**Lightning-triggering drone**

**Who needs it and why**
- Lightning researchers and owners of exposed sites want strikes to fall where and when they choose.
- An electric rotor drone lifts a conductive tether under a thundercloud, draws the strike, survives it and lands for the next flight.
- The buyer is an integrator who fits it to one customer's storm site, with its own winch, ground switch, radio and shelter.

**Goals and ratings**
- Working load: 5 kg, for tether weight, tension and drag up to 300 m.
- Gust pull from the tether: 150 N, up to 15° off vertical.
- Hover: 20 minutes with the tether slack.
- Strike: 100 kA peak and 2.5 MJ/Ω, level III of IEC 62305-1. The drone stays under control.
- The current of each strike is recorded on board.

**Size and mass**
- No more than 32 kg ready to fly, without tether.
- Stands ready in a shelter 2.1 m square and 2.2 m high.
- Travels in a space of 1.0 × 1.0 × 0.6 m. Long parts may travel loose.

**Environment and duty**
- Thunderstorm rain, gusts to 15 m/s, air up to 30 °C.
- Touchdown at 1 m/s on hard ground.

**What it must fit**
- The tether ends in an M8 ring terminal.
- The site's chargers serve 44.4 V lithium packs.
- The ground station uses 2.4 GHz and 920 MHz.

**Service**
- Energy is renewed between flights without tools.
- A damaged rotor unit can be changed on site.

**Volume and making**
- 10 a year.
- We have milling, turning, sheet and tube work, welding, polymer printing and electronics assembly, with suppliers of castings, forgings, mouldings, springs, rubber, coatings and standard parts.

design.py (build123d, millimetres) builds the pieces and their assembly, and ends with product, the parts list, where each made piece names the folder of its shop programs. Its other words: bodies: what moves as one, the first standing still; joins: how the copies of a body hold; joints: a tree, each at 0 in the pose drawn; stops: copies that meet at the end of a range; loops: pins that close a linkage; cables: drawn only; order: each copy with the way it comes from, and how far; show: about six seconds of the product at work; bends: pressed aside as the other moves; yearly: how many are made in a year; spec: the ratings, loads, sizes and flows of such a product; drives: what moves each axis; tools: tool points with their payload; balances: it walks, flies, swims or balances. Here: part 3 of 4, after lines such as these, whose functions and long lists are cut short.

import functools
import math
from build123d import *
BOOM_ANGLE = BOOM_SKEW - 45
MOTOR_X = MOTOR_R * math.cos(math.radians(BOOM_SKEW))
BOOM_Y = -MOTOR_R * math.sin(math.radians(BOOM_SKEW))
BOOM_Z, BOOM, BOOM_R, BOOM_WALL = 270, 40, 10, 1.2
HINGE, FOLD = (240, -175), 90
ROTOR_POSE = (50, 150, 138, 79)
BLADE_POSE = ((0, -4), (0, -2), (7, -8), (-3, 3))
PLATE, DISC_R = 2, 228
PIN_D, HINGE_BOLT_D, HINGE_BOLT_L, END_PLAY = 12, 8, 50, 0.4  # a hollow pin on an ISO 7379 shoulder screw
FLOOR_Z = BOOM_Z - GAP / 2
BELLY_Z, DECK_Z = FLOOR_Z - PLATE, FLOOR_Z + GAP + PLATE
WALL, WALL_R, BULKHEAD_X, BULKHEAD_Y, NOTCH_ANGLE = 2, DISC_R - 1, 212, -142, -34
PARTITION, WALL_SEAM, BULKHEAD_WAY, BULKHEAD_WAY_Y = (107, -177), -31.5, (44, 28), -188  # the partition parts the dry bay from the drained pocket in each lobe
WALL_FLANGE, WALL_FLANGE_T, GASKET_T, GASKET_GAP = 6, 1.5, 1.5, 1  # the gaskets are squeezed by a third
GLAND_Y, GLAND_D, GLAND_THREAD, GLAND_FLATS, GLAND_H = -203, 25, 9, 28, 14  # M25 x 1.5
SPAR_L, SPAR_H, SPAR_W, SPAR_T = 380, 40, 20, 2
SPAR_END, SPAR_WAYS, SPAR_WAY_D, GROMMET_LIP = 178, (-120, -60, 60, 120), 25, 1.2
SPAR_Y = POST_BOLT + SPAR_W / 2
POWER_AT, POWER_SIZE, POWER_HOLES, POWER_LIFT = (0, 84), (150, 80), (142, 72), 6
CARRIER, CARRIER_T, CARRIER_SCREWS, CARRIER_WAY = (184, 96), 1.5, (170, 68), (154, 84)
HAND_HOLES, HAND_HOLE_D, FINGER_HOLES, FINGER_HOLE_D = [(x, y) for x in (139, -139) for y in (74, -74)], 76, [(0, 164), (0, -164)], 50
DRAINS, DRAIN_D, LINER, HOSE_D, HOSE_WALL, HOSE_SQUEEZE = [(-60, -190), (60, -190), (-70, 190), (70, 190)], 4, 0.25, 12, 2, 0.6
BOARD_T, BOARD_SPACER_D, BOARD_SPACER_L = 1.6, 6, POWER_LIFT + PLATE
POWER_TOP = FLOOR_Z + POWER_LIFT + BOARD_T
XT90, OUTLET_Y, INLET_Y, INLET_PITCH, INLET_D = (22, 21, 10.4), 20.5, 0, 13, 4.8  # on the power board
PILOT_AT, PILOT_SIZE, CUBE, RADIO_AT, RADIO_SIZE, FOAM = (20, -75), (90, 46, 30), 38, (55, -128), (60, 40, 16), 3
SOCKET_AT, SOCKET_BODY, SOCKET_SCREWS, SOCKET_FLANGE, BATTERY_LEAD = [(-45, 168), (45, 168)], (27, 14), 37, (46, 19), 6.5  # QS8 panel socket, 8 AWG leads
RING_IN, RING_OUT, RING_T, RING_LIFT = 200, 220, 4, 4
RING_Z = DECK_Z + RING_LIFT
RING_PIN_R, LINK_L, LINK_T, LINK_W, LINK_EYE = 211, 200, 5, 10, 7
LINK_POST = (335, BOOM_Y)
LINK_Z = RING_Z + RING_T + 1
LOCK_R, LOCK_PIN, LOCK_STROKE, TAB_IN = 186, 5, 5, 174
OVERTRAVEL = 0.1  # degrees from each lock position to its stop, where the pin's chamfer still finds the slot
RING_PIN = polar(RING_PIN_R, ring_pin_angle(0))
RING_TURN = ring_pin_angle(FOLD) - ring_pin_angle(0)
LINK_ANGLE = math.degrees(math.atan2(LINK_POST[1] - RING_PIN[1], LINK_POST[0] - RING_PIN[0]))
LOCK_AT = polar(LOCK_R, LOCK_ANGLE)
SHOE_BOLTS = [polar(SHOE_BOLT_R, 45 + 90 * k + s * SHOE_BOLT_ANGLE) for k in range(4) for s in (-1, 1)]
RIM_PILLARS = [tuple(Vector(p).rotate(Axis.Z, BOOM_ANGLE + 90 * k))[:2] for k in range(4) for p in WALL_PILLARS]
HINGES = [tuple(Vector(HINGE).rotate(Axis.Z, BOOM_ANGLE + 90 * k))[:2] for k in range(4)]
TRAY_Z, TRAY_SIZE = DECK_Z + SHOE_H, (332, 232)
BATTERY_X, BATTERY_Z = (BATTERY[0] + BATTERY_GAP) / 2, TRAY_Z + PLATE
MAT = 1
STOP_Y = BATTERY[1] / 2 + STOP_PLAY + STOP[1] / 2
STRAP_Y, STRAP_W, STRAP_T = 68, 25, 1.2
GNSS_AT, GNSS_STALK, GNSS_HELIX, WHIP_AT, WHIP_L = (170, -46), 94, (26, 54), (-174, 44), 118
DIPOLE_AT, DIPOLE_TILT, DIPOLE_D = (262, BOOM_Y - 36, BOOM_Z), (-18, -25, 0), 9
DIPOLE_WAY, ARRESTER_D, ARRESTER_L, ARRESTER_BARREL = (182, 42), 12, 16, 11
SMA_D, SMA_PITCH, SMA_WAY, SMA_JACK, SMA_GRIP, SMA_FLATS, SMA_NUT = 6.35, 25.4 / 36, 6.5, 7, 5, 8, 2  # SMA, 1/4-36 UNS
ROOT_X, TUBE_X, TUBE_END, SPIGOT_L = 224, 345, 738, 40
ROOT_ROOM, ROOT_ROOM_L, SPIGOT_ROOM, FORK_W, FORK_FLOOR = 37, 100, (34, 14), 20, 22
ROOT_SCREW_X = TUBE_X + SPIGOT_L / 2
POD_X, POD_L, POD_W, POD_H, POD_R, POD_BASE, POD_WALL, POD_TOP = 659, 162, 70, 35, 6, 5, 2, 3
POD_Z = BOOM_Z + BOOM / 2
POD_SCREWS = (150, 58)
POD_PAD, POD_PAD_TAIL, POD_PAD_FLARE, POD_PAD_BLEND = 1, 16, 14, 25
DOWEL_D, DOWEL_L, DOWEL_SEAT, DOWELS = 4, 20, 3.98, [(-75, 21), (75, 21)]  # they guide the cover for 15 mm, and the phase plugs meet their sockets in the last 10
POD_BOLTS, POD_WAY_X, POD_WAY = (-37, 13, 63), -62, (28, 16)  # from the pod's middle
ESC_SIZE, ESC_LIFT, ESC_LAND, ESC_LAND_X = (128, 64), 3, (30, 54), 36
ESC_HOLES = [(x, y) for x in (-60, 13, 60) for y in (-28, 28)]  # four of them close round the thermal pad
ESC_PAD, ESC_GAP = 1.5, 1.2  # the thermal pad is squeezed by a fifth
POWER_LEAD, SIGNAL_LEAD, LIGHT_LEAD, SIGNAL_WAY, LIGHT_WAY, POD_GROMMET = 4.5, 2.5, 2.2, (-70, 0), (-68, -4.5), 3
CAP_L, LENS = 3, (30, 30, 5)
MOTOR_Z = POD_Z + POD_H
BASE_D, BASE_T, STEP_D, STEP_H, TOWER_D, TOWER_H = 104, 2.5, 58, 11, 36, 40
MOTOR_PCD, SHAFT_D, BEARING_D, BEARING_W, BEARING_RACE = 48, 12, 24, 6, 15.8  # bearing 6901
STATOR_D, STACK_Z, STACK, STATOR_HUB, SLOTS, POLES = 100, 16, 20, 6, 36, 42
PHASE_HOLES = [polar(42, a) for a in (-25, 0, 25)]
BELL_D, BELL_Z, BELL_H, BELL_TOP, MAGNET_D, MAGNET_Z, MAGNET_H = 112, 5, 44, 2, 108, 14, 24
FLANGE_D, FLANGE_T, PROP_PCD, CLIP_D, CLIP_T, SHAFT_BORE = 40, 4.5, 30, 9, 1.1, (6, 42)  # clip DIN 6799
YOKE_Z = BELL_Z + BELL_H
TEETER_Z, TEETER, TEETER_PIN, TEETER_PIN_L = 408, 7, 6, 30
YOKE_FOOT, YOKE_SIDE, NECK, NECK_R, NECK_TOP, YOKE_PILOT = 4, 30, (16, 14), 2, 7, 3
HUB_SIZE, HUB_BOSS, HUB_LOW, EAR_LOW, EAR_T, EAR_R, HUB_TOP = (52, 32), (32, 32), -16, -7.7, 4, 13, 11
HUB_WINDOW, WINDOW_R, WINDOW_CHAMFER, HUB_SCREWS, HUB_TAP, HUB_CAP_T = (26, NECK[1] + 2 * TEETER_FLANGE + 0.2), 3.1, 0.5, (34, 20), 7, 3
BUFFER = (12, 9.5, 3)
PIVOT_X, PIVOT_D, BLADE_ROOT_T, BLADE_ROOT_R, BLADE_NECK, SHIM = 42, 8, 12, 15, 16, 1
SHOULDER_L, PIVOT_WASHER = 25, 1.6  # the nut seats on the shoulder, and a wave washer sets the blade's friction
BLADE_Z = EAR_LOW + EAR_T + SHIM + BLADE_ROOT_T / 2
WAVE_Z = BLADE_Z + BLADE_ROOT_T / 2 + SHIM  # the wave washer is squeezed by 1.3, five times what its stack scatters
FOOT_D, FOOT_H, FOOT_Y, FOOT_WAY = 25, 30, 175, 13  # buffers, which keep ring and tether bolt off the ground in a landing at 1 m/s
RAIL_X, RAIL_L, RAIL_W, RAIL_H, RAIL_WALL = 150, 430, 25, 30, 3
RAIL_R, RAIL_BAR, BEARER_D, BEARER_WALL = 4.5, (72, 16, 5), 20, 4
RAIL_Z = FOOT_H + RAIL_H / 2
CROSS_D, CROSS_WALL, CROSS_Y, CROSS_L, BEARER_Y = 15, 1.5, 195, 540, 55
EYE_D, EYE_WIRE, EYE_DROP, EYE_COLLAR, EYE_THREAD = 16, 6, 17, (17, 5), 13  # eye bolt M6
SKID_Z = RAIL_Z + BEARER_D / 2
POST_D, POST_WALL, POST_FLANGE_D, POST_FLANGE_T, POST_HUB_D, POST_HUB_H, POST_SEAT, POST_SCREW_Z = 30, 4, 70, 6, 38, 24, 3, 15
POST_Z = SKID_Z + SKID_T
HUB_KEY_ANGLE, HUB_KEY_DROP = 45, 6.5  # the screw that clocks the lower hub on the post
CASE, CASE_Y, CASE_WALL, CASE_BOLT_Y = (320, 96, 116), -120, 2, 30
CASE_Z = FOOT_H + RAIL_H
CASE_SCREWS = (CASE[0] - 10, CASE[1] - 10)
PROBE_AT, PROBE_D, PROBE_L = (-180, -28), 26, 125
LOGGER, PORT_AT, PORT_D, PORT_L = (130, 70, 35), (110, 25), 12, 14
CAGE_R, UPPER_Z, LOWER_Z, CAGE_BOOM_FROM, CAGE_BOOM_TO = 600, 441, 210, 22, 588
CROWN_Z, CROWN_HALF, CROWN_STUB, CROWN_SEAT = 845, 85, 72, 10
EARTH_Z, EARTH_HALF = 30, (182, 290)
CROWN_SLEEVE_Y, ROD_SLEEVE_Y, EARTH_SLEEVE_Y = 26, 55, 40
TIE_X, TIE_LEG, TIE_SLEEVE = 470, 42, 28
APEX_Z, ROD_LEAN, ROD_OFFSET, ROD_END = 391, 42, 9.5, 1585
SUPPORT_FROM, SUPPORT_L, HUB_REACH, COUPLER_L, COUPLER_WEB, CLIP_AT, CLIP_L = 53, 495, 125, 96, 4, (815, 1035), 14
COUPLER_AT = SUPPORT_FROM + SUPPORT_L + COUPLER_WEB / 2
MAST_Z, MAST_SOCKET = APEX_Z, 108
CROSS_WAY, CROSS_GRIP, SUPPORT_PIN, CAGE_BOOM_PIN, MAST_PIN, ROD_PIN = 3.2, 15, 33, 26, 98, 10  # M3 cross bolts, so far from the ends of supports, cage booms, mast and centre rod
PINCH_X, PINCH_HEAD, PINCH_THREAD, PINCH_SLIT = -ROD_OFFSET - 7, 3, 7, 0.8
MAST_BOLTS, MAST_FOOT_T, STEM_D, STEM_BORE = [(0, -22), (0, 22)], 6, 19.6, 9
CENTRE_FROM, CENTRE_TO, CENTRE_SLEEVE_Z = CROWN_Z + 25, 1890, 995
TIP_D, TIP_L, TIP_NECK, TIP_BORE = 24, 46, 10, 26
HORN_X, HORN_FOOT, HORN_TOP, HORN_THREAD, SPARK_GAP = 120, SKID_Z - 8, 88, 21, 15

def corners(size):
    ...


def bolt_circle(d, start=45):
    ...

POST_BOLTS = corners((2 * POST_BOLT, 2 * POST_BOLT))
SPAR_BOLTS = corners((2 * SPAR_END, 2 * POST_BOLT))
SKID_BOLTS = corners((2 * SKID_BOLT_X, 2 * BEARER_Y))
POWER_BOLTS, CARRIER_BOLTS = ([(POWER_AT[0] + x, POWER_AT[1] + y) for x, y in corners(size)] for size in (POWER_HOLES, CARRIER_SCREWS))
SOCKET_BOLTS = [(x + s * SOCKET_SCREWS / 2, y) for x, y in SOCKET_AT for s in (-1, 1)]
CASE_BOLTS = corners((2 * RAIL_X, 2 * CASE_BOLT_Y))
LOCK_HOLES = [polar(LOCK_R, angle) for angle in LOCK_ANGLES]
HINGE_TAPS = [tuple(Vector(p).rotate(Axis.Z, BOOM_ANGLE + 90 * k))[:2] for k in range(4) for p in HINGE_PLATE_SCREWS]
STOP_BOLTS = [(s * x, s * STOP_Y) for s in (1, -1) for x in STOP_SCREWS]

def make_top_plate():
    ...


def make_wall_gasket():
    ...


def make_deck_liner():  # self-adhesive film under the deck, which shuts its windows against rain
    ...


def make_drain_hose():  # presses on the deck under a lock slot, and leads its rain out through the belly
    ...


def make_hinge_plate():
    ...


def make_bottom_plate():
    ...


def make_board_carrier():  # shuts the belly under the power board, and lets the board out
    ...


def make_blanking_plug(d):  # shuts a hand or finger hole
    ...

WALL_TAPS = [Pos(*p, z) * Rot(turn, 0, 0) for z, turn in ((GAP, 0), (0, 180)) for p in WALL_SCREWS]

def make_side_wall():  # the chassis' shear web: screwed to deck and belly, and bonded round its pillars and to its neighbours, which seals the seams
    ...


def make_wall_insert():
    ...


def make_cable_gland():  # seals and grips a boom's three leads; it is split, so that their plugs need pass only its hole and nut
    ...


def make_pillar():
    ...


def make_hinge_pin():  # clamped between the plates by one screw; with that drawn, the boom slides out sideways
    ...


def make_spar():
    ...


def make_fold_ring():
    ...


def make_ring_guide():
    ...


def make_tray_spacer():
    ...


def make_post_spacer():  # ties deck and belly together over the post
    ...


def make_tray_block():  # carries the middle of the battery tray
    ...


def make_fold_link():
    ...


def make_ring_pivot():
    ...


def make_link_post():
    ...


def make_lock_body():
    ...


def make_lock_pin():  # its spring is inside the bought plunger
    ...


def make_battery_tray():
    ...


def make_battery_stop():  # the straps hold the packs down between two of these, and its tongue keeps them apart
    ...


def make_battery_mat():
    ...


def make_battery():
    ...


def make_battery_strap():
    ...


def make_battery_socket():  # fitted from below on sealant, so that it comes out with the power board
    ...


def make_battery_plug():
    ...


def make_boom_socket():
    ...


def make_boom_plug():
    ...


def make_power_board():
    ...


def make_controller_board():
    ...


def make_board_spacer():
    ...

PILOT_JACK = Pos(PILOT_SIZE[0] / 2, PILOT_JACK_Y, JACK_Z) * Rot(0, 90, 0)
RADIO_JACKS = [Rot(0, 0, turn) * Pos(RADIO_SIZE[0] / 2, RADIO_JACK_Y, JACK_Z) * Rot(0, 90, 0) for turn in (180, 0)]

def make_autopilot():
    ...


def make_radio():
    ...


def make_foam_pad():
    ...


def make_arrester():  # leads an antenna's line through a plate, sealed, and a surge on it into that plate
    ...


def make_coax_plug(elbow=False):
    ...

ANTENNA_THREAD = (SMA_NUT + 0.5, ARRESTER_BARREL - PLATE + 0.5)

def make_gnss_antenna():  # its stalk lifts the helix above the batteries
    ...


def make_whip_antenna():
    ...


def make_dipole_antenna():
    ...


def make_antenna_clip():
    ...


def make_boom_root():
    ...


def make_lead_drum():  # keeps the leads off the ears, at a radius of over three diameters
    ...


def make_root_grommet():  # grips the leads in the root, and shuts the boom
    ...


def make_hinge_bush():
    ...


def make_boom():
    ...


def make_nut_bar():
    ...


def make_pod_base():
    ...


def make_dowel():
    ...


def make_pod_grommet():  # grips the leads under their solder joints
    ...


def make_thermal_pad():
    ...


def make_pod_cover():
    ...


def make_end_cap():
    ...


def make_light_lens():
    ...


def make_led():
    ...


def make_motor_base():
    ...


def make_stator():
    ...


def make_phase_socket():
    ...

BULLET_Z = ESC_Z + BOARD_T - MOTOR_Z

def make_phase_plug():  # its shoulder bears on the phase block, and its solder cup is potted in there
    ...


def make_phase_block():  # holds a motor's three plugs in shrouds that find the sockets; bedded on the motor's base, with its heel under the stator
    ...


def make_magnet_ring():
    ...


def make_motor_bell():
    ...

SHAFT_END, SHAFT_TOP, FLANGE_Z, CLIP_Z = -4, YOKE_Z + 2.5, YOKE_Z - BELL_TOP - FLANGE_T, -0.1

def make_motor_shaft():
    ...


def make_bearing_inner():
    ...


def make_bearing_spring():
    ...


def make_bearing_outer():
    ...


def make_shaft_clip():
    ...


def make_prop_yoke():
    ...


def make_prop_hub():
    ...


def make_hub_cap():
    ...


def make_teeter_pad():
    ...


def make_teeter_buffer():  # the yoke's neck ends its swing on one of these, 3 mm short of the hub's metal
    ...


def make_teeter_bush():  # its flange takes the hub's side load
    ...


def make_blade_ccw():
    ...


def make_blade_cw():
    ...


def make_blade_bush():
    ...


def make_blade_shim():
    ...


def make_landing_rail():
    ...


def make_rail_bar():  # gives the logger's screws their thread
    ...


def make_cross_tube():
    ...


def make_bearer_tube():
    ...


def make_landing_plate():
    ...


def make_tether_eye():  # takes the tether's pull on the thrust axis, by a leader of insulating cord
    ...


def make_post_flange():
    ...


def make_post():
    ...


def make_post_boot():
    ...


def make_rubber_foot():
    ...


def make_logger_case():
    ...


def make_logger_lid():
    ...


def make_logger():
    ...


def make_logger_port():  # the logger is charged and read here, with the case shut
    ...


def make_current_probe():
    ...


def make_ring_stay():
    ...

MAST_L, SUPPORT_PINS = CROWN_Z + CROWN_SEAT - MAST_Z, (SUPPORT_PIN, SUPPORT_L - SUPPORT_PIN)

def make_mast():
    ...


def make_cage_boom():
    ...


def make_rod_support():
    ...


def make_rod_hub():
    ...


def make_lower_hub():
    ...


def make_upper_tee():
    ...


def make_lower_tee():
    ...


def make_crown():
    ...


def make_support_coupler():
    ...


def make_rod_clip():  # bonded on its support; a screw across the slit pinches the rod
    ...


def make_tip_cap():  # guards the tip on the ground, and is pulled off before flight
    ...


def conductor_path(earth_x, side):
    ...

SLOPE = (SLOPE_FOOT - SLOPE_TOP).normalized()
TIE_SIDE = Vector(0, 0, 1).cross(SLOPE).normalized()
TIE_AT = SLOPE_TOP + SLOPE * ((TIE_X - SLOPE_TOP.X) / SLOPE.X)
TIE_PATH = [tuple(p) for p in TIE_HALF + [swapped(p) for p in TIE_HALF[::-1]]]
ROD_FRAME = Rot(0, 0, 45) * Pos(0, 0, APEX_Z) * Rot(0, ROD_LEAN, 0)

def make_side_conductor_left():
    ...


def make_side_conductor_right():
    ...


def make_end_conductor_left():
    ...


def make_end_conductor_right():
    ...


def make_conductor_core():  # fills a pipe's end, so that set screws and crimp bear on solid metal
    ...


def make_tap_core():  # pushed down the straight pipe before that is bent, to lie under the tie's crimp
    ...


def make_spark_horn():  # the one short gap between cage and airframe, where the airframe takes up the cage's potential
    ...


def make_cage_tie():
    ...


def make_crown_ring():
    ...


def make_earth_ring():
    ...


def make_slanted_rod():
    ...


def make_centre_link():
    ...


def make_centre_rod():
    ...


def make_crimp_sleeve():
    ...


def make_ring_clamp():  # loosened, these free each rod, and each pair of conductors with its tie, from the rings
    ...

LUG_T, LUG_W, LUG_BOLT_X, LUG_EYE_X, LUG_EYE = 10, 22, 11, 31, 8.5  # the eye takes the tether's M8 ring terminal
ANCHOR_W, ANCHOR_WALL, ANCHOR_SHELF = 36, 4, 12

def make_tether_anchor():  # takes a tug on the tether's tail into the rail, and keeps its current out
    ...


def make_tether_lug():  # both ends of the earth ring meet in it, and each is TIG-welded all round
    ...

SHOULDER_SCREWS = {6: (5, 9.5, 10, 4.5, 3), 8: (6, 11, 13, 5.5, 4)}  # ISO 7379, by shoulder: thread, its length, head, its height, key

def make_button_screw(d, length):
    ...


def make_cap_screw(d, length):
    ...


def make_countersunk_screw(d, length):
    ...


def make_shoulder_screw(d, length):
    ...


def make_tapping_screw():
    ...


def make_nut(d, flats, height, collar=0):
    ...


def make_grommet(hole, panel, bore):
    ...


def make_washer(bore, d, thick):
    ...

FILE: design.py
# ================================================================ places
FOUR, FLIP, ALONG_X, ALONG_Y = range(4), Rot(180, 0, 0), Rot(0, 90, 0), Rot(-90, 0, 0)
QUARTERS = [Rot(0, 0, 90 * k) for k in FOUR]
BOOMS = [Rot(0, 0, BOOM_ANGLE + 90 * k) for k in FOUR]
PODS = [b * Pos(POD_X, BOOM_Y, POD_Z) for b in BOOMS]
TIPS = [b * Pos(TUBE_END, BOOM_Y, BOOM_Z) * ALONG_X for b in BOOMS]
MOTORS = [b * Pos(MOTOR_X, BOOM_Y, MOTOR_Z) for b in BOOMS]
ROTORS = [Pos(m.position) * Rot(0, 0, a) for m, a in zip(MOTORS, ROTOR_POSE)]
HUBS = [r * Pos(0, 0, TEETER_Z - MOTOR_Z) for r in ROTORS]
PIVOTS = [[h * Rot(0, 0, a) * Pos(PIVOT_X, 0, 0) for a in (0, 180)] for h in HUBS]
BLADES = [[p * Pos(0, 0, BLADE_Z) * Rot(0, 0, lag) for p, lag in zip(pair, lags)] for pair, lags in zip(PIVOTS, BLADE_POSE)]
RODS = [q * ROD_FRAME for q in QUARTERS]
CASE_AT = Pos(0, CASE_Y, CASE_Z)
POST_ENDS = [Pos(0, 0, POST_Z), Pos(0, 0, BELLY_Z) * FLIP]
OUTLETS = [Pos(POWER_AT[0] + sx * POWER_SIZE[0] / 2, POWER_AT[1] + sy * OUTLET_Y, POWER_TOP) * Rot(0, 0, 90 - 90 * sx) for sx, sy in ((-1, -1), (1, -1), (1, 1), (-1, 1))]
ANCHOR_BOLT = Pos(-EARTH_HALF[0] - LUG_BOLT_X, 0, EARTH_Z - LUG_T / 2)
LINK_TOP = LINK_Z + LINK_T + END_PLAY
FEET = corners((2 * RAIL_X, 2 * FOOT_Y))
TEETERS = [h * Rot(-90, 0, 0) for h in HUBS]
PIVOT_HEAD = HUB_TOP + HUB_CAP_T + PIVOT_WASHER
PORT = CASE_AT * Pos(PORT_AT[0], -CASE[1] / 2, PORT_AT[1]) * Rot(90, 0, 0)
PIPES = [(q, conductor_path(EARTH_HALF[k % 2], s)) for k, q in enumerate(QUARTERS) for s in (1, -1)] + [(q, TIE_PATH) for q in QUARTERS]
CORES = [q * Location(Plane(path[end], z_dir=Vector(path[near]) - Vector(path[end]))) for q, path in PIPES for end, near in ((0, 1), (-1, -2))]
WALL_INSERTS = [b * Pos(0, 0, FLOOR_Z) * tap for b in BOOMS for tap in WALL_TAPS]
GLANDS = [b * Pos(PARTITION[0], GLAND_Y, BOOM_Z) * Location(Plane.YZ) for b in BOOMS]
# Arresters, jacks and elbows are counted GNSS, whip, dipole; the fourth elbow ends the dipole's own lead, under the belly.
ARRESTERS = [Pos(*GNSS_AT, DECK_Z - PLATE) * QUARTERS[2], Pos(*WHIP_AT, DECK_Z - PLATE), Pos(*DIPOLE_WAY, FLOOR_Z) * QUARTERS[2] * FLIP]
JACKS = [Pos(*PILOT_AT, FLOOR_Z + FOAM) * PILOT_JACK, *(Pos(*RADIO_AT, FLOOR_Z + FOAM) * jack for jack in RADIO_JACKS)]
COAX_PLUGS = [jack * Pos(0, 0, SMA_JACK - SMA_GRIP) for jack in JACKS]
ELBOWS = [a * FLIP * Pos(0, 0, ARRESTER_L + SMA_JACK - SMA_GRIP) for a in ARRESTERS] + [Pos(*DIPOLE_WAY, FLOOR_Z - ARRESTER_BARREL + SMA_GRIP) * BOOMS[1] * FLIP]
SUPPORTS = [r * Pos(0, 0, s) for s in (SUPPORT_FROM, COUPLER_AT + COUPLER_WEB / 2) for r in RODS]
CAGE_BOOMS = [q * Pos(CAGE_BOOM_FROM, 0, z) * ALONG_X for z in (UPPER_Z, LOWER_Z) for q in QUARTERS]
CROSS_BOLTS = [frame * Pos(0, 0, z) * ALONG_Y for frames, z in ((SUPPORTS, SUPPORT_PINS[0]), (SUPPORTS[:4], SUPPORT_PINS[1]), (CAGE_BOOMS, CAGE_BOOM_PIN)) for frame in frames]
CROSS_BOLTS += [Pos(0, 0, z) * ALONG_Y for z in (MAST_Z + MAST_PIN, CENTRE_FROM + ROD_PIN)]
ROD_CLIPS = [r * Pos(0, 0, s) for s in CLIP_AT for r in RODS]


def sleeve_at(point, along, toward):
    return Location(Plane(point, x_dir=toward, z_dir=along))


CROWN_CLAMPS = [q * sleeve_at((CROWN_HALF, s * CROWN_SLEEVE_Y, CROWN_Z), (0, -1, 0), (1, 0, 0)) for q in QUARTERS for s in (1, -1)]
EARTH_CLAMPS = [q * sleeve_at((EARTH_HALF[k % 2], s * EARTH_SLEEVE_Y, EARTH_Z), (0, 1, 0), (1, 0, 0)) for k, q in enumerate(QUARTERS) for s in (1, -1)]
TIE_SLEEVES = [q * sleeve_at(*(Vector(v.X, s * v.Y, v.Z) for v in (TIE_AT + SLOPE * TIE_SLEEVE, SLOPE, TIE_SIDE))) for q in QUARTERS for s in (1, -1)]
ROD_CLAMPS = [q * sleeve_at((CROWN_HALF, ROD_SLEEVE_Y, CROWN_Z), (0, 1, 0), (0, 0, 1)) for q in QUARTERS]
ROD_CLAMPS.append(sleeve_at((-ROD_SLEEVE_Y, -CROWN_HALF, CROWN_Z), (1, 0, 0), (0, 0, 1)))


def copies(piece, places):
    return [place * piece for place in places]


def at(points, z, turn=Location(), within=(Location(),)):
    return [frame * Pos(x, y, z) * turn for frame in within for x, y in points]


def on(frames, place):
    return [frame * place for frame in frames]


if __name__ == "__main__":
    pivots = [p for pair in PIVOTS for p in pair]
    link_pins = at([RING_PIN, LINK_POST], 0, within=BOOMS)
    sleeve, clamp, m3_nut = make_crimp_sleeve(), make_ring_clamp(), make_nut(3, 5.5, 2.4, 1.6)
    m4x10, m4_washer, m4_nut, m5_washer = make_button_screw(4, 10), make_washer(4.3, 9, 0.8), make_nut(4, 7, 3.2, 1.8), make_washer(5.3, 10, 1)
    m5_nut, m6_washer, m6_nut, tapping_screw = make_nut(5, 8, 4.7, 1.5), make_washer(6.4, 12, 1.6), make_nut(6, 10, 5.2, 1.8), make_tapping_screw()
    assembly = Compound(children=[
        Pos(0, 0, FLOOR_Z - PLATE) * make_bottom_plate(),  # Bottom plate-1
        Pos(0, 0, DECK_Z - PLATE) * make_top_plate(),  # Top plate-1
        Pos(0, 0, DECK_Z - PLATE - LINER) * make_deck_liner(),  # Deck liner-1
        *copies(make_wall_gasket(), [BOOMS[0] * Pos(0, 0, z) for z in (FLOOR_Z, DECK_Z - PLATE - GASKET_T)]),  # Wall gasket
        *copies(make_blanking_plug(HAND_HOLE_D), at(HAND_HOLES, BELLY_Z)),  # Blanking plug
        *copies(make_blanking_plug(FINGER_HOLE_D), at(FINGER_HOLES, BELLY_Z)),  # Small blanking plug
        *copies(make_drain_hose(), at(LOCK_HOLES, BELLY_Z)),  # Drain hose

        *copies(make_side_wall(), on(BOOMS, Pos(0, 0, FLOOR_Z))),  # Side wall
        *copies(make_wall_insert(), WALL_INSERTS),  # Wall insert
        *copies(make_button_screw(3, 8), on(WALL_INSERTS, Pos(0, 0, PLATE))),  # Wall screw, thread lock
        *copies(make_cable_gland(), GLANDS),  # Cable gland
        *copies(make_nut(GLAND_D, 30, 5), on(GLANDS, Pos(0, 0, -WALL) * FLIP)),  # Gland nut
        *copies(make_pillar(), at(RIM_PILLARS + SHOE_BOLTS, FLOOR_Z)),  # Pillar
        *copies(m4x10, at(RIM_PILLARS + SHOE_BOLTS, BELLY_Z, FLIP)),  # Belly screw, thread lock
        *copies(m4x10, at(RIM_PILLARS, DECK_Z)),  # Deck screw, thread lock
        *copies(make_hinge_pin(), at(HINGES, FLOOR_Z)),  # Hinge pin
        *copies(make_hinge_plate(), on(BOOMS, Pos(0, 0, DECK_Z))),  # Hinge plate
        *copies(make_button_screw(3, 4), at(HINGE_TAPS, DECK_Z + PLATE)),  # Hinge plate screw, thread lock
        *copies(make_washer(6.4, 18, 1.6), at(HINGES, BELLY_Z, FLIP)),  # Hinge washer
        *copies(make_shoulder_screw(HINGE_BOLT_D, HINGE_BOLT_L), at(HINGES, DECK_Z + PLATE)),  # Hinge bolt
        *copies(m6_nut, at(HINGES, BELLY_Z - 1.6, FLIP)),  # Hinge nut
        *copies(make_spar(), on(QUARTERS[::2], Pos(0, -SPAR_Y, FLOOR_Z))),  # Spar
        *copies(make_grommet(SPAR_WAY_D, SPAR_T, 22), [q * Pos(x, -SPAR_Y, BOOM_Z) * Rot(-90, 0, 0) for q in QUARTERS[::2] for x in SPAR_WAYS]),  # Spar grommet
        *copies(m4x10, at(SPAR_BOLTS, BELLY_Z, FLIP)),  # Spar screw
        *copies(m4_nut, at(SPAR_BOLTS, FLOOR_Z + SPAR_T)),  # Spar nut
        Pos(*POWER_AT, FLOOR_Z + POWER_LIFT) * make_power_board(),  # Power board-1
        Pos(*POWER_AT, BELLY_Z - CARRIER_T) * make_board_carrier(),  # Board carrier-1
        *copies(m4x10, at(CARRIER_BOLTS, BELLY_Z - CARRIER_T, FLIP)),  # Carrier screw
        *copies(m4_nut, at(CARRIER_BOLTS, FLOOR_Z)),  # Carrier nut
        *copies(make_board_spacer(), at(POWER_BOLTS, BELLY_Z)),  # Board spacer
        *copies(make_button_screw(3, 16), at(POWER_BOLTS, BELLY_Z - CARRIER_T, FLIP)),  # Power board screw
        *copies(m3_nut, at(POWER_BOLTS, POWER_TOP)),  # Power board nut
        *copies(make_boom_socket(), OUTLETS),  # Boom socket
        *copies(make_boom_plug(), OUTLETS),  # Boom plug
        *copies(make_foam_pad(), at([PILOT_AT, RADIO_AT], FLOOR_Z)),  # Foam pad
        Pos(*PILOT_AT, FLOOR_Z + FOAM) * make_autopilot(),  # Autopilot-1
        Pos(*RADIO_AT, FLOOR_Z + FOAM) * make_radio(),  # Radio-1
        *copies(make_battery_socket(), at(SOCKET_AT, DECK_Z)),  # Battery socket
        *copies(make_button_screw(3, 6), at(SOCKET_BOLTS, DECK_Z)),  # Socket screw, thread lock
        *copies(make_battery_plug(), at(SOCKET_AT, DECK_Z + 3)),  # Battery plug
        *copies(make_ring_guide(), on(QUARTERS, Rot(0, 0, 45) * Pos(0, 0, DECK_Z))),  # Ring guide
        *copies(make_tray_spacer(), at(SHOE_BOLTS, DECK_Z)),  # Tray spacer
        *copies(make_post_spacer(), at(POST_BOLTS, FLOOR_Z + SPAR_T)),  # Post spacer
        *copies(m5_washer, at(POST_BOLTS, DECK_Z)),  # Centre washer
        *copies(make_cap_screw(5, 55), at(POST_BOLTS, DECK_Z + 1)),  # Centre screw, thread lock
        Pos(0, 0, DECK_Z) * make_tray_block(),  # Tray block-1
        Pos(*LOCK_AT, RING_Z - 3) * make_nut(8, 12, 3),  # Lock nut-1
        Pos(0, 0, RING_Z) * make_fold_ring(),  # Fold ring-1
        Pos(*LOCK_AT, RING_Z + RING_T) * make_lock_body(),  # Lock body-1
        Pos(*LOCK_AT, RING_Z + RING_T) * make_lock_pin(),  # Lock pin-1
        *copies(make_ring_pivot(), at([RING_PIN], RING_Z + RING_T, within=BOOMS)),  # Ring pivot
        *copies(make_link_post(), at([LINK_POST], POD_Z, within=BOOMS)),  # Link post
        *copies(make_fold_link(), at([RING_PIN], LINK_Z, Rot(0, 0, LINK_ANGLE), BOOMS)),  # Fold link
        *copies(m4_washer, on(link_pins, Pos(0, 0, LINK_TOP))),  # Link washer
        *copies(make_button_screw(4, 12), on(link_pins[::2], Pos(0, 0, LINK_TOP + 0.8))),  # Pivot screw, thread lock
        *copies(make_button_screw(4, 25), on(link_pins[1::2], Pos(0, 0, LINK_TOP + 0.8))),  # Link post screw, thread lock
        Pos(0, 0, TRAY_Z) * make_battery_tray(),  # Battery tray-1
        *copies(make_button_screw(4, 20), at(SHOE_BOLTS, BATTERY_Z)),  # Tray screw, thread lock
        *copies(make_battery_stop(), on(QUARTERS[::2], Pos(0, STOP_Y, BATTERY_Z))),  # Battery stop
        *copies(tapping_screw, at(STOP_BOLTS, TRAY_Z, FLIP)),  # Stop screw
        *copies(make_battery_mat(), at([(-BATTERY_X, 0), (BATTERY_X, 0)], BATTERY_Z)),  # Battery mat
        *copies(make_battery(), at([(-BATTERY_X, 0), (BATTERY_X, 0)], BATTERY_Z + MAT)),  # Battery
        *copies(make_battery_strap(), at([(0, -STRAP_Y), (0, STRAP_Y)], TRAY_Z)),  # Battery strap
        Pos(*GNSS_AT, DECK_Z) * make_gnss_antenna(),  # GNSS antenna-1
        Pos(*WHIP_AT, DECK_Z) * make_whip_antenna(),  # Whip antenna-1
        *copies(make_arrester(), ARRESTERS),  # Surge arrester
        *copies(make_nut(SMA_D, SMA_FLATS, SMA_NUT), on(ARRESTERS, Pos(0, 0, PLATE))),  # Arrester nut
        *copies(make_coax_plug(), COAX_PLUGS),  # Coax plug
        *copies(make_coax_plug(elbow=True), ELBOWS),  # Coax elbow
        BOOMS[1] * Pos(DIPOLE_AT) * make_antenna_clip(),  # Antenna clip-1
        BOOMS[1] * Pos(DIPOLE_AT) * Rot(*DIPOLE_TILT) * make_dipole_antenna(),  # Dipole antenna-1
        *copies(make_boom_root(), on(BOOMS, Pos(TUBE_X, BOOM_Y, BOOM_Z))),  # Boom root
        *copies(make_lead_drum(), at([HINGE], BOOM_Z, within=BOOMS)),  # Lead drum
        *copies(make_root_grommet(), on(BOOMS, Pos(ROOT_X + ROOT_ROOM_L - POD_GROMMET, BOOM_Y, BOOM_Z) * Location(Plane.YZ))),  # Root grommet
        *copies(make_hinge_bush(), [b * Pos(*HINGE, BOOM_Z) * turn * Pos(0, 0, BOOM / 2) for b in BOOMS for turn in (Location(), FLIP)]),  # Hinge bush
        *copies(make_boom(), on(BOOMS, Pos(TUBE_X, BOOM_Y, BOOM_Z))),  # Boom
        *copies(make_button_screw(4, 6), on(BOOMS, Pos(ROOT_SCREW_X, BOOM_Y, POD_Z))),  # Root screw, thread lock
        *copies(make_nut_bar(), on(PODS, Pos(POD_BOLTS[1], 0, -BOOM_WALL))),  # Nut bar
        *copies(make_pod_base(), PODS),  # Pod base
        *copies(make_dowel(), at(DOWELS, 0, within=PODS)),  # Pod dowel
        *copies(make_countersunk_screw(5, 12), at([(x, 0) for x in POD_BOLTS], POD_BASE, within=PODS)),  # Pod bolt, thread lock
        *copies(make_pod_grommet(), on(PODS, Pos(POD_WAY_X, 0, 0))),  # Pod grommet
        *copies(make_thermal_pad(), on(PODS, Pos(ESC_LAND_X, 0, POD_BASE + ESC_LIFT - ESC_GAP))),  # Thermal pad
        *copies(make_controller_board(), on(PODS, Pos(0, 0, POD_BASE + ESC_LIFT))),  # Speed controller
        *copies(make_button_screw(3, 8), at(ESC_HOLES, POD_BASE + ESC_LIFT + BOARD_T, within=PODS)),  # Controller screw, thread lock
        *copies(make_pod_cover(), on(PODS, Pos(0, 0, POD_BASE))),  # Pod cover
        *copies(make_button_screw(4, 35), at(corners(POD_SCREWS), POD_H - POD_PAD, within=PODS)),  # Pod screw, thread lock
        *copies(make_end_cap(), TIPS),  # End cap
        *copies(make_led(), on(TIPS, Pos(0, 0, -4))),  # Navigation LED
        *copies(make_light_lens(), on(TIPS, Pos(0, 0, CAP_L - 1))),  # Light lens
        *copies(make_motor_base(), MOTORS),  # Motor base
        *copies(m4x10, at(bolt_circle(MOTOR_PCD), -POD_TOP, FLIP, MOTORS)),  # Motor screw, thread lock
        *copies(make_phase_block(), MOTORS),  # Phase block
        *copies(make_phase_socket(), at(PHASE_HOLES, BULLET_Z, within=MOTORS)),  # Phase socket
        *copies(make_phase_plug(), at(PHASE_HOLES, BULLET_Z, within=MOTORS)),  # Phase plug
        *copies(make_stator(), MOTORS),  # Motor stator
        *copies(make_cap_screw(4, 12), at(bolt_circle(MOTOR_PCD, 0), STEP_H + STATOR_HUB, within=MOTORS)),  # Stator screw, thread lock
        *copies(make_bearing_outer(), [m * Pos(0, 0, z) for m in MOTORS for z in (0, TOWER_H - BEARING_W)]),  # Bearing outer ring
        *copies(make_bearing_inner(), [m * Pos(0, 0, z) for m in MOTORS for z in (0, TOWER_H - BEARING_W)]),  # Bearing inner ring
        *copies(make_motor_shaft(), ROTORS),  # Motor shaft
        *copies(make_bearing_spring(), on(ROTORS, Pos(0, 0, TOWER_H))),  # Bearing spring
        *copies(make_shaft_clip(), on(ROTORS, Pos(0, 0, CLIP_Z - CLIP_T))),  # Shaft clip
        *copies(make_motor_bell(), on(ROTORS, Pos(0, 0, BELL_Z))),  # Motor bell
        *copies(make_magnet_ring(), on(ROTORS, Pos(0, 0, MAGNET_Z))),  # Motor rotor
        *copies(make_prop_yoke(), on(ROTORS, Pos(0, 0, YOKE_Z))),  # Prop yoke
        *copies(make_cap_screw(4, 12), at(bolt_circle(PROP_PCD), YOKE_Z + YOKE_FOOT, within=ROTORS)),  # Yoke screw, thread lock
        *copies(make_prop_hub(), HUBS),  # Prop hub
        *copies(make_teeter_bush(), [t * turn * Pos(0, 0, NECK[1] / 2) for t in TEETERS for turn in (Location(), FLIP)]),  # Teeter bush
        *copies(make_shoulder_screw(TEETER_PIN, TEETER_PIN_L), on(TEETERS, Pos(0, 0, HUB_SIZE[1] / 2))),  # Teeter pin
        *copies(m5_washer, on(TEETERS, FLIP * Pos(0, 0, HUB_SIZE[1] / 2))),  # Teeter washer
        *copies(m5_nut, on(TEETERS, FLIP * Pos(0, 0, HUB_SIZE[1] / 2 + 1))),  # Teeter nut
        *copies(make_teeter_pad(), on(HUBS, Pos(0, 0, HUB_TOP - 5))),  # Teeter pad
        *copies(make_teeter_buffer(), [h * q * Pos(-HUB_WINDOW[0] / 2, 0, HUB_LOW + BUFFER[0] / 2) * ALONG_X for h in HUBS for q in QUARTERS[::2]]),  # Teeter buffer
        *copies(make_hub_cap(), on(HUBS, Pos(0, 0, HUB_TOP))),  # Hub cap
        *copies(make_button_screw(3, 8), at(corners(HUB_SCREWS), HUB_TOP + HUB_CAP_T, within=HUBS)),  # Hub screw, thread lock
        *copies(make_blade_ccw(), BLADES[0] + BLADES[2]),  # Propeller blade CCW
        *copies(make_blade_cw(), BLADES[1] + BLADES[3]),  # Propeller blade CW
        *copies(make_blade_bush(), on(pivots, Pos(0, 0, BLADE_Z - BLADE_ROOT_T / 2))),  # Blade bush
        *copies(make_blade_shim(), [p * Pos(0, 0, z) for p in pivots for z in (EAR_LOW + EAR_T, BLADE_Z + BLADE_ROOT_T / 2)]),  # Friction shim
        *copies(make_washer(8.4, 16, HUB_TOP - WAVE_Z), on(pivots, Pos(0, 0, WAVE_Z))),  # Wave washer
        *copies(make_washer(8.4, 16, PIVOT_WASHER), [p * Pos(0, 0, z) for p in pivots for z in (HUB_TOP + HUB_CAP_T, PIVOT_HEAD - SHOULDER_L)]),  # Pivot washer
        *copies(make_shoulder_screw(PIVOT_D, SHOULDER_L), on(pivots, Pos(0, 0, PIVOT_HEAD))),  # Pivot bolt
        *copies(m6_washer, on(pivots, Pos(0, 0, PIVOT_HEAD - SHOULDER_L) * FLIP)),  # Shoulder washer
        *copies(m6_nut, on(pivots, Pos(0, 0, PIVOT_HEAD - SHOULDER_L - 1.6) * FLIP)),  # Pivot nut
        *copies(make_landing_rail(), at([(-RAIL_X, 0), (RAIL_X, 0)], RAIL_Z)),  # Landing rail
        *copies(make_rail_bar(), at([(-RAIL_X, CASE_Y), (RAIL_X, CASE_Y)], CASE_Z - RAIL_WALL, QUARTERS[1])),  # Rail bar
        *copies(make_cross_tube(), at([(-CROSS_L / 2, -CROSS_Y), (-CROSS_L / 2, CROSS_Y)], RAIL_Z, ALONG_X)),  # Cross tube
        *copies(make_bearer_tube(), at([(0, -BEARER_Y), (0, BEARER_Y)], RAIL_Z)),  # Bearer tube
        *copies(make_rubber_foot(), at(FEET, FOOT_H)),  # Rubber foot
        *copies(m6_washer, at(FEET, FOOT_H + RAIL_WALL)),  # Foot washer
        *copies(make_button_screw(6, 10), at(FEET, FOOT_H + RAIL_WALL + 1.6)),  # Foot screw, thread lock
        *copies(make_ring_stay(), at([(-RAIL_X, RAIL_L / 2), (RAIL_X, RAIL_L / 2)], RAIL_Z, within=QUARTERS[::2])),  # Ring stay
        Pos(0, 0, SKID_Z) * make_landing_plate(),  # Landing plate-1
        Pos(0, 0, SKID_Z) * FLIP * make_tether_eye(),  # Tether eye-1
        Pos(0, 0, POST_Z) * m6_nut,  # Eye nut-1
        Location() * make_spark_horn(),  # Spark horn-1
        *copies(make_nut(6, 10, 5.2), [Pos(HORN_X, 0, POST_Z), Pos(HORN_X, 0, SKID_Z) * FLIP]),  # Horn nut, thread lock
        *copies(make_button_screw(4, 30), at(SKID_BOLTS, POST_Z)),  # Landing screw
        *copies(m4_nut, at(SKID_BOLTS, RAIL_Z - BEARER_D / 2, FLIP)),  # Landing nut
        *copies(make_post_flange(), POST_ENDS),  # Post flange
        Pos(0, 0, POST_Z + POST_SEAT) * make_post(),  # Post-1
        Pos(0, 0, POST_Z) * make_post_boot(),  # Post boot-1
        *copies(make_button_screw(5, 10), at(POST_BOLTS, SKID_Z, FLIP)),  # Flange screw, thread lock
        *copies(make_button_screw(4, 8), on(POST_ENDS, Pos(POST_HUB_D / 2, 0, POST_SCREW_Z) * ALONG_X) + [Rot(0, 0, HUB_KEY_ANGLE) * Pos(POST_HUB_D / 2, 0, LOWER_Z - HUB_KEY_DROP) * ALONG_X]),  # Post screw, thread lock
        CASE_AT * make_logger_case(),  # Logger case-1
        *copies(m4_washer, at(CASE_BOLTS, CASE_WALL + 1, within=[CASE_AT])),  # Case washer
        *copies(make_button_screw(4, 12), at(CASE_BOLTS, CASE_WALL + 1.8, within=[CASE_AT])),  # Case screw, thread lock
        CASE_AT * Pos(0, 0, CASE_WALL + 1) * make_foam_pad(),  # Foam pad-3
        CASE_AT * Pos(0, 0, CASE_WALL + 1 + FOAM) * make_logger(),  # Strike logger-1
        PORT * make_logger_port(),  # Logger port-1
        PORT * Pos(0, 0, -CASE_WALL) * FLIP * make_nut(PORT_D, 15, 3),  # Port nut-1
        CASE_AT * Pos(*PROBE_AT, CASE_WALL) * make_current_probe(),  # Current probe-1
        CASE_AT * Pos(0, 0, CASE[2]) * make_logger_lid(),  # Logger lid-1
        *copies(tapping_screw, at(corners(CASE_SCREWS), CASE[2] + CASE_WALL, within=[CASE_AT])),  # Lid screw
        *copies(make_button_screw(4, 16), at(MAST_BOLTS, TRAY_Z, FLIP)),  # Mast screw
        *copies(m4_washer, at(MAST_BOLTS, BATTERY_Z + MAST_FOOT_T)),  # Mast washer
        *copies(m4_nut, at(MAST_BOLTS, BATTERY_Z + MAST_FOOT_T + 0.8)),  # Mast nut
        Pos(0, 0, MAST_Z) * make_mast(),  # Mast-1
        Pos(0, 0, APEX_Z) * make_rod_hub(),  # Rod hub-1
        Pos(0, 0, LOWER_Z) * make_lower_hub(),  # Lower hub-1
        *copies(make_cage_boom(), CAGE_BOOMS),  # Cage boom
        *copies(make_upper_tee(), on(QUARTERS, Pos(CAGE_R, 0, UPPER_Z))),  # Upper tee
        *copies(make_lower_tee(), on(QUARTERS, Pos(CAGE_R, 0, LOWER_Z))),  # Lower tee
        Pos(0, 0, CROWN_Z) * make_crown(),  # Crown-1
        Pos(0, 0, CROWN_Z) * make_crown_ring(),  # Crown ring-1
        Pos(0, 0, EARTH_Z) * make_earth_ring(),  # Earth ring-1
        Pos(-EARTH_HALF[0], 0, EARTH_Z) * Rot(0, 0, 180) * make_tether_lug(),  # Tether lug-1
        Pos(-RAIL_X, 0, RAIL_Z) * make_tether_anchor(),  # Tether anchor-1
        ANCHOR_BOLT * FLIP * make_button_screw(5, 30),  # Anchor screw-1
        ANCHOR_BOLT * Pos(0, 0, LUG_T + ANCHOR_SHELF) * m5_washer,  # Anchor washer-1
        ANCHOR_BOLT * Pos(0, 0, LUG_T + ANCHOR_SHELF + 1) * m5_nut,  # Anchor nut-1
        *copies(make_side_conductor_left(), QUARTERS[::2]),  # Side conductor left
        *copies(make_side_conductor_right(), QUARTERS[::2]),  # Side conductor right
        *copies(make_end_conductor_left(), QUARTERS[1::2]),  # End conductor left
        *copies(make_end_conductor_right(), QUARTERS[1::2]),  # End conductor right
        *copies(make_conductor_core(), CORES),  # Conductor core
        *copies(make_tap_core(), TIE_SLEEVES),  # Tap core
        *copies(make_cage_tie(), QUARTERS),  # Cage tie
        *copies(clamp, CROWN_CLAMPS),  # Crown clamp
        *copies(clamp, EARTH_CLAMPS),  # Earth clamp
        *copies(sleeve, TIE_SLEEVES),  # Tie sleeve
        *copies(clamp, ROD_CLAMPS),  # Rod clamp
        sleeve_at((0, 0, CENTRE_SLEEVE_Z), (0, 0, 1), (0, -1, 0)) * sleeve,  # Rod sleeve-1
        *copies(make_rod_support(), SUPPORTS),  # Rod support
        *copies(make_support_coupler(), on(RODS, Pos(0, 0, COUPLER_AT))),  # Support coupler
        *copies(make_slanted_rod(), QUARTERS),  # Slanted rod
        *copies(make_rod_clip(), ROD_CLIPS),  # Rod clip
        *copies(tapping_screw, on(ROD_CLIPS, Pos(PINCH_X, PINCH_HEAD, 0) * ALONG_Y)),  # Clip screw
        *copies(make_button_screw(3, 20), on(CROSS_BOLTS, Pos(0, 0, CROSS_GRIP / 2))),  # Cross bolt
        *copies(m3_nut, on(CROSS_BOLTS, FLIP * Pos(0, 0, CROSS_GRIP / 2))),  # Cross nut
        Pos(0, 0, CENTRE_FROM) * make_centre_rod(),  # Centre rod-1
        Location() * make_centre_link(),  # Centre link-1
        *copies(make_tip_cap(), on(RODS, Pos(-ROD_OFFSET, 0, ROD_END - TIP_BORE)) + [Pos(0, 0, CENTRE_TO - TIP_BORE)]),  # Tip cap
    ])


# ================================================================ the product
BLACK_ALU, BLACK, BRIGHT, STEEL = "#1e1f22 anodised aluminium", "black plastic", "aluminium", "stainless steel"
ALU, PLATE_ALU, SOFT_ALU, LAMINATE, NYLON = "aluminium 6061-T6", "aluminium 7075-T6", "aluminium 6061-T4", "phenolic laminate", "PA12"
MADE = {
    (PLATE_ALU, BLACK_ALU): ["Bottom plate", "Top plate", "Hinge plate", "Board carrier", "Battery tray", "Fold ring", "Fold link", "Prop yoke", "Prop hub", "Hub cap"],
    (ALU, BLACK_ALU): ["Pillar", "Spar", "Tray spacer", "Board spacer", "Post spacer", "Rail bar", "Boom root", "Boom", "Nut bar", "Pod base", "Pod cover", "Motor base", "Motor bell", "Post flange", "Post"],
    (PLATE_ALU, BRIGHT): ["Landing plate"],
    (ALU, BRIGHT): ["Centre rod", "Conductor core", "Tap core"],
    (SOFT_ALU, BRIGHT): ["Crown ring", "Earth ring", "Side conductor left", "Side conductor right", "End conductor left", "End conductor right", "Cage tie", "Slanted rod", "Centre link", "Tether lug", "Spark horn"],
    ("stainless steel 303", STEEL): ["Hinge pin", "Ring pivot", "Link post", "Motor shaft"],
    (NYLON, BLACK): ["Side wall", "Battery stop", "Post boot", "Antenna clip", "End cap", "Ring stay", "Logger case", "Logger lid", "Tray block", "Lead drum", "Phase block", "Tether anchor", "Rod hub", "Lower hub", "Upper tee", "Lower tee", "Crown", "Support coupler", "Rod clip"],
    (LAMINATE, BLACK): ["Mast", "Cage boom", "Rod support", "Landing rail"],
    (LAMINATE, "light grey plastic"): ["Cross tube", "Bearer tube"],
    ("acetal (POM)", BLACK): ["Friction shim", "Ring guide"],
    ("PC", BLACK): ["Deck liner"],
    ("resin", "clear"): ["Light lens"],
    ("rubber EPDM", "black rubber"): ["Teeter pad", "Teeter buffer", "Battery mat", "Pod grommet", "Root grommet"],
    ("foam", "dark grey foam"): ["Foam pad", "Wall gasket"],
    ("FR4", "green plastic"): ["Power board", "Speed controller"],
}

STANDARD = {
    "ISO7380 M3x4": ["Hinge plate screw"],
    "ISO7380 M3x6": ["Socket screw"],
    "ISO7380 M3x8": ["Controller screw", "Hub screw", "Wall screw"],
    "ISO7380 M3x16": ["Power board screw"],
    "ISO7380 M3x20": ["Cross bolt"],
    "ISO7380 M4x6": ["Root screw"],
    "ISO7380 M4x8": ["Post screw"],
    "ISO7380 M4x10": ["Belly screw", "Deck screw", "Spar screw", "Carrier screw", "Motor screw"],
    "ISO7380 M4x12": ["Pivot screw", "Case screw"],
    "ISO7380 M4x16": ["Mast screw"],
    "ISO7380 M4x20": ["Tray screw"],
    "ISO7380 M4x25": ["Link post screw"],
    "ISO7380 M4x30": ["Landing screw"],
    "ISO7380 M4x35": ["Pod screw"],
    "ISO7380 M5x10": ["Flange screw"],
    "ISO7380 M5x30": ["Anchor screw"],
    "ISO7380 M6x10": ["Foot screw"],
    "ISO4762 M5x55": ["Centre screw"],
    "ISO4762 M4x12": ["Stator screw", "Yoke screw"],
    "ISO10642 M5x12": ["Pod bolt"],
    "TAPPING 2.9x9.5": ["Lid screw", "Stop screw", "Clip screw"],
    "ISO10511 M3": ["Power board nut", "Cross nut"],
    "ISO10511 M4": ["Spar nut", "Carrier nut", "Landing nut", "Mast nut"],
    "ISO7040 M5": ["Anchor nut", "Teeter nut"],
    "ISO7040 M6": ["Pivot nut", "Hinge nut", "Eye nut"],
    "ISO4032 M6": ["Horn nut"],
    "INSERT M3x6": ["Wall insert"],
    "ISO2338 4x20": ["Pod dowel"],
    "ISO7089 M4": ["Link washer", "Case washer", "Mast washer"],
    "ISO7089 M5": ["Centre washer", "Anchor washer", "Teeter washer"],
    "ISO7089 M6": ["Shoulder washer", "Foot washer"],
    "ISO7089 M8": ["Pivot washer"],
    "DIN6799 9": ["Shaft clip"],
    "BEARING 6901": ["Bearing outer ring", "Bearing inner ring"],
    "LED 5": ["Navigation LED"],
}
MOTOR = "frameless brushless outrunner motor 100 x 20, 36N42P, 100 rpm/V, 44.4 V, 5 N m rated, 9.5 N m peak, sensorless"
LOCK = "spring-loaded indexing plunger M8x0.75, pin 5"


def full_name(name):
    """Screws with no self-locking nut, other than those in plastic, are set with thread lock."""
    free = ("Lid screw", "Stop screw", "Clip screw", "Spar screw", "Carrier screw", "Landing screw", "Power board screw", "Mast screw", "Anchor screw")
    return name + ", thread lock" * (name.endswith((" screw", "Pod bolt", "Horn nut")) and name not in free)


def unit(name, finish, material, grams, **more):
    return {"bought": name, "finish": finish, "material": material, "grams": grams, **more}


def tapped(d, pitch, top, bottom, *xs):
    return [{"male": False, "d": d, "pitch": pitch, "from": [x, 0, top], "to": [x, 0, bottom]} for x in xs]


def stud(d, pitch, top, tip):
    return [{"male": True, "d": d, "pitch": pitch, "from": [0, 0, top], "to": [0, 0, tip]}]


def spot(frame, *point):
    return [round(v, 3) for v in (frame * Pos(*point)).position]


def way(frame, *direction):
    return [round(v, 5) for v in (frame * Pos(*direction)).position - frame.position]


def sma(male, start, end, *frames):
    return [{"male": male, "d": SMA_D, "pitch": round(SMA_PITCH, 3), "from": spot(frame, 0, 0, start), "to": spot(frame, 0, 0, end)} for frame in frames or [Location()]]


def shoulder_screw(d, length, grams):
    thread, tail, *_ = SHOULDER_SCREWS[d]
    return unit(f"shoulder screw ISO 7379 {d}x{length} M{thread}, class 012.9, zinc flake", "zinc steel", "alloy steel 42CrMo4", grams, threads=stud(thread, {5: 0.8, 6: 1}[thread], -length, -length - tail))


UNITS = {
    **{f"Propeller blade {hand}": unit(f"folding propeller blade 33 x 9 in, {hand}, carbon-fibre nylon, one of a matched and balanced pair", "#3d434c plastic", "PA6-GF30", 130) for hand in ("CCW", "CW")},
    "Motor stator": unit(MOTOR, "copper", "electrical steel M270-35A", 560),
    "Motor rotor": unit(MOTOR, "steel", "steel", 180),
    "Battery": unit("lithium polymer battery 12S 44.4 V 16 Ah with protection circuit and thermistor", "#2b2c30 plastic", "PC", 4000),
    "Battery strap": unit("hook-and-loop strap 25 mm with buckle", "#3a3b40 fabric", "fabric", 22, flexible=True),
    "Battery socket": unit("QS8 panel socket with shrouded female contacts and M3 inserts, 110 A, 180 A for a minute", BLACK, "PA6", 22, threads=tapped(3, 0.5, -PLATE, -PLATE - 4, -SOCKET_SCREWS / 2, SOCKET_SCREWS / 2)),
    "Battery plug": unit("QS8-S anti-spark plug 110 A, 180 A for a minute", BLACK, "PA6", 24),
    "Boom socket": unit("XT90PW board socket 45 A, 90 A for a minute", "yellow plastic", "PA6", 8),
    "Boom plug": unit("XT90 plug 45 A, 90 A for a minute", "yellow plastic", "PA6", 7),
    "Autopilot": unit("autopilot module 5 V 3 W with IMU, barometer, compass and GNSS receiver", "dark grey plastic", "ABS", 95, threads=sma(True, 0, SMA_JACK, PILOT_JACK)),
    "Radio": unit("telemetry and control radio modem 5 V 2 W, two antenna ports", "dark grey plastic", "ABS", 40, threads=sma(True, 0, SMA_JACK, *RADIO_JACKS)),
    "GNSS antenna": unit("GNSS helix antenna on a stalk, with SMA plug", BLACK, "ABS", 38, threads=sma(False, *ANTENNA_THREAD)),
    "Whip antenna": unit("whip antenna 2.4 GHz with SMA plug", BLACK, "ABS", 14, threads=sma(False, *ANTENNA_THREAD)),
    "Surge arrester": unit("coaxial gas-discharge surge arrester 90 V, SMA bulkhead jack to jack, DC pass, sealed to IP67", "nickel", "brass C360", 15, threads=sma(True, 0, ARRESTER_BARREL) + sma(True, -ARRESTER_L, -ARRESTER_L - SMA_JACK)),
    "Arrester nut": unit("serrated SMA panel nut 1/4-36", "nickel", "brass C360", 0.4, threads=sma(False, 0, SMA_NUT)),
    "Coax plug": unit("SMA crimp plug for RG316", "gold", "brass C360", 3, threads=sma(False, 0, SMA_GRIP + 0.5)),
    "Coax elbow": unit("sealed right-angle SMA crimp plug for RG316", "gold", "brass C360", 5, threads=sma(False, 0, SMA_GRIP + 0.5)),
    "Cable gland": unit("split cable gland M25x1.5 with a three-hole insert, IP65", BLACK, "PA6", 11, threads=stud(GLAND_D, 1.5, 0, -GLAND_THREAD)),
    "Gland nut": unit("cable gland lock nut M25x1.5", BLACK, "PA6", 2, threads=tapped(GLAND_D, 1.5, 5, 0, 0)),
    "Drain hose": unit("rubber hose 8 x 12, cut to length", "black rubber", "rubber EPDM", 3.4),
    "Tether eye": unit("eye bolt M6 x 13, working load 70 kg", STEEL, "stainless steel 316", 26, threads=stud(6, 1, 0, -EYE_THREAD)),
    "Dipole antenna": unit("dipole antenna 920 MHz", BLACK, "ABS", 25),
    "Strike logger": unit("impulse current logger with its own protected cell, 3.7 V 10 Ah", "dark grey plastic", "ABS", 380),
    "Current probe": unit("magnetic current probe 26 x 125", "light grey plastic", "ABS", 70),
    "Lock body": unit(LOCK, "blackened steel", "stainless steel 303", 9, threads=stud(8, 0.75, 0, -RING_T - 3)),
    "Lock pin": unit(LOCK, BLACK, "stainless steel 303", 9),
    "Lock nut": unit("thin lock nut M8x0.75", STEEL, "stainless steel 304", 2, threads=tapped(8, 0.75, 3, 0, 0)),
    "Phase socket": unit("gold bullet socket 4 mm, 70 A, 100 A for seconds", "gold", "brass C360", 1.6),
    "Phase plug": unit("gold bullet plug 4 mm, 70 A, 100 A for seconds", "gold", "brass C360", 3),
    "Blade bush": unit("sintered bronze bush ISO 2795 8x12x12", "bronze", "sintered bronze", 5),
    "Tip cap": unit("push-on rubber ball cap for 6 mm rod", "black rubber", "rubber EPDM", 10),
    **{name: unit("aluminium lay-in parallel clamp with four M4 set screws, 6 mm to 6 mm", BRIGHT, "aluminium 6061-T6", 13) for name in ("Earth clamp", "Crown clamp", "Rod clamp")},
    "Hinge bush": unit("sintered bronze flanged bush ISO 2795 12x16x12", "bronze", "sintered bronze", 10),
    "Hinge washer": unit("large washer ISO 7093 M6", STEEL, "stainless steel 304", 2.8),
    "Hinge bolt": shoulder_screw(HINGE_BOLT_D, HINGE_BOLT_L, 27),
    "Pivot bolt": shoulder_screw(PIVOT_D, SHOULDER_L, 17),
    "Teeter pin": shoulder_screw(TEETER_PIN, TEETER_PIN_L, 10),
    "Teeter bush": unit("dry-running flanged bush ISO 3547 6x8x7, PTFE on bronze", "bronze", "phosphor bronze", 1.7),
    "Wave washer": unit("wave spring washer 8.4 x 16, 2 free, 60 N at 0.7", STEEL, "stainless spring steel 301", 0.3),
    "Bearing spring": unit("wave spring washer 12.2 x 15.5, 1.5 free, 40 N at 0.7", STEEL, "stainless spring steel 301", 0.2),
    "Rubber foot": unit("rubber buffer 25 x 30 with M6 steel insert, 55 N/mm", "black rubber", "rubber CR", 25, threads=tapped(6, 1, 0, -8, 0)),
    **{name: unit(f"closed rubber grommet for a {d} mm hole", "black rubber", "rubber EPDM", grams) for name, d, grams in (("Blanking plug", HAND_HOLE_D, 12), ("Small blanking plug", FINGER_HOLE_D, 6.5))},
    "Logger port": unit("sealed USB-C panel socket M12x1 with cap and lead", BLACK, "PA6", 8, threads=stud(PORT_D, 1, 0, -PORT_L)),
    "Port nut": unit("thin panel nut M12x1", BLACK, "PA6", 0.5, threads=tapped(PORT_D, 1, 3, 0, 0)),
    "Spar grommet": unit(f"rubber cable grommet for a {SPAR_WAY_D} mm hole", "black rubber", "rubber EPDM", 1),
    "Thermal pad": unit("ultra-soft self-adhesive thermal gap pad 30 x 54 x 1.5, 5 W/m K", "blue rubber", "silicone", 6),
    **{name: unit("aluminium compression tap, hook and bore, 6 mm to 6 mm", BRIGHT, "aluminium 1050-H14", 7) for name in ("Tie sleeve", "Rod sleeve")},
}
PIECES = {name: {"folder": name.lower().replace(" ", "_"), "material": material, "finish": finish} for (material, finish), names in MADE.items() for name in names}
PIECES |= {full_name(name): {"bought": size} for size, names in STANDARD.items() for name in names} | UNITS
SIDES = ("front right", "rear right", "rear left", "front left")


def one(name, k=0):
    return f"{full_name(name)}-{k + 1}"


def some(name, count, k=0):
    """The k-th set of so many copies."""
    return [one(name, k * count + i) for i in range(count)]


def blade(k, i):
    return one("Propeller blade " + ("CCW", "CW")[k % 2], k // 2 * 2 + i)


def conductor(k, i):
    return one(("Side", "End")[k % 2] + " conductor " + ("left", "right")[i], k // 2)


BODIES = {"frame": ["Bottom plate-1"], "ring": ["Fold ring-1", "Lock body-1", "Lock nut-1", *some("Ring pivot", 4), *some("Pivot screw", 4), *some("Link washer", 8)[::2]], "lock pin": ["Lock pin-1"]}
JOINS, JOINTS, LOOPS, STOPS, DRIVES, BENDS = [], [], [], [], [], []
Z_AXIS = [0, 0, 1]
STOWED = {}  # blades laid back along their booms
for k, side in enumerate(SIDES):
    STOWED[f"rotor {side}"] = (BOOM_ANGLE + 90 * k + 90 - ROTOR_POSE[k] + 180) % 360 - 180
    STOWED |= {f"blade {side} {i + 1}": (90, -90)[i] - BLADE_POSE[k][i] for i in (0, 1)}

JOINTS += [
    {"name": "fold", "type": "hinge", "on": "frame", "moves": "ring", "at": [0, 0, RING_Z], "axis": Z_AXIS, "range": [-OVERTRAVEL, RING_TURN + OVERTRAVEL], "after": {"lock": LOCK_STROKE, **STOWED}, "holds_by": ["Lock pin-1", "Top plate-1"]},
    {"name": "lock", "type": "slide", "on": "ring", "moves": "lock pin", "at": [*LOCK_AT, RING_Z], "axis": Z_AXIS, "range": [0, LOCK_STROKE], "holds_by": ["Lock pin-1", "Lock body-1"]},
]
STOPS += [{"joint": "fold", "at": -OVERTRAVEL, "between": ["Fold ring-1", "Ring guide-3"]}, {"joint": "fold", "at": RING_TURN + OVERTRAVEL, "between": ["Fold ring-1", "Ring guide-4"]}]
STOPS += [{"joint": "lock", "at": end, "between": ["Lock pin-1", "Lock body-1"]} for end in (0, LOCK_STROKE)]
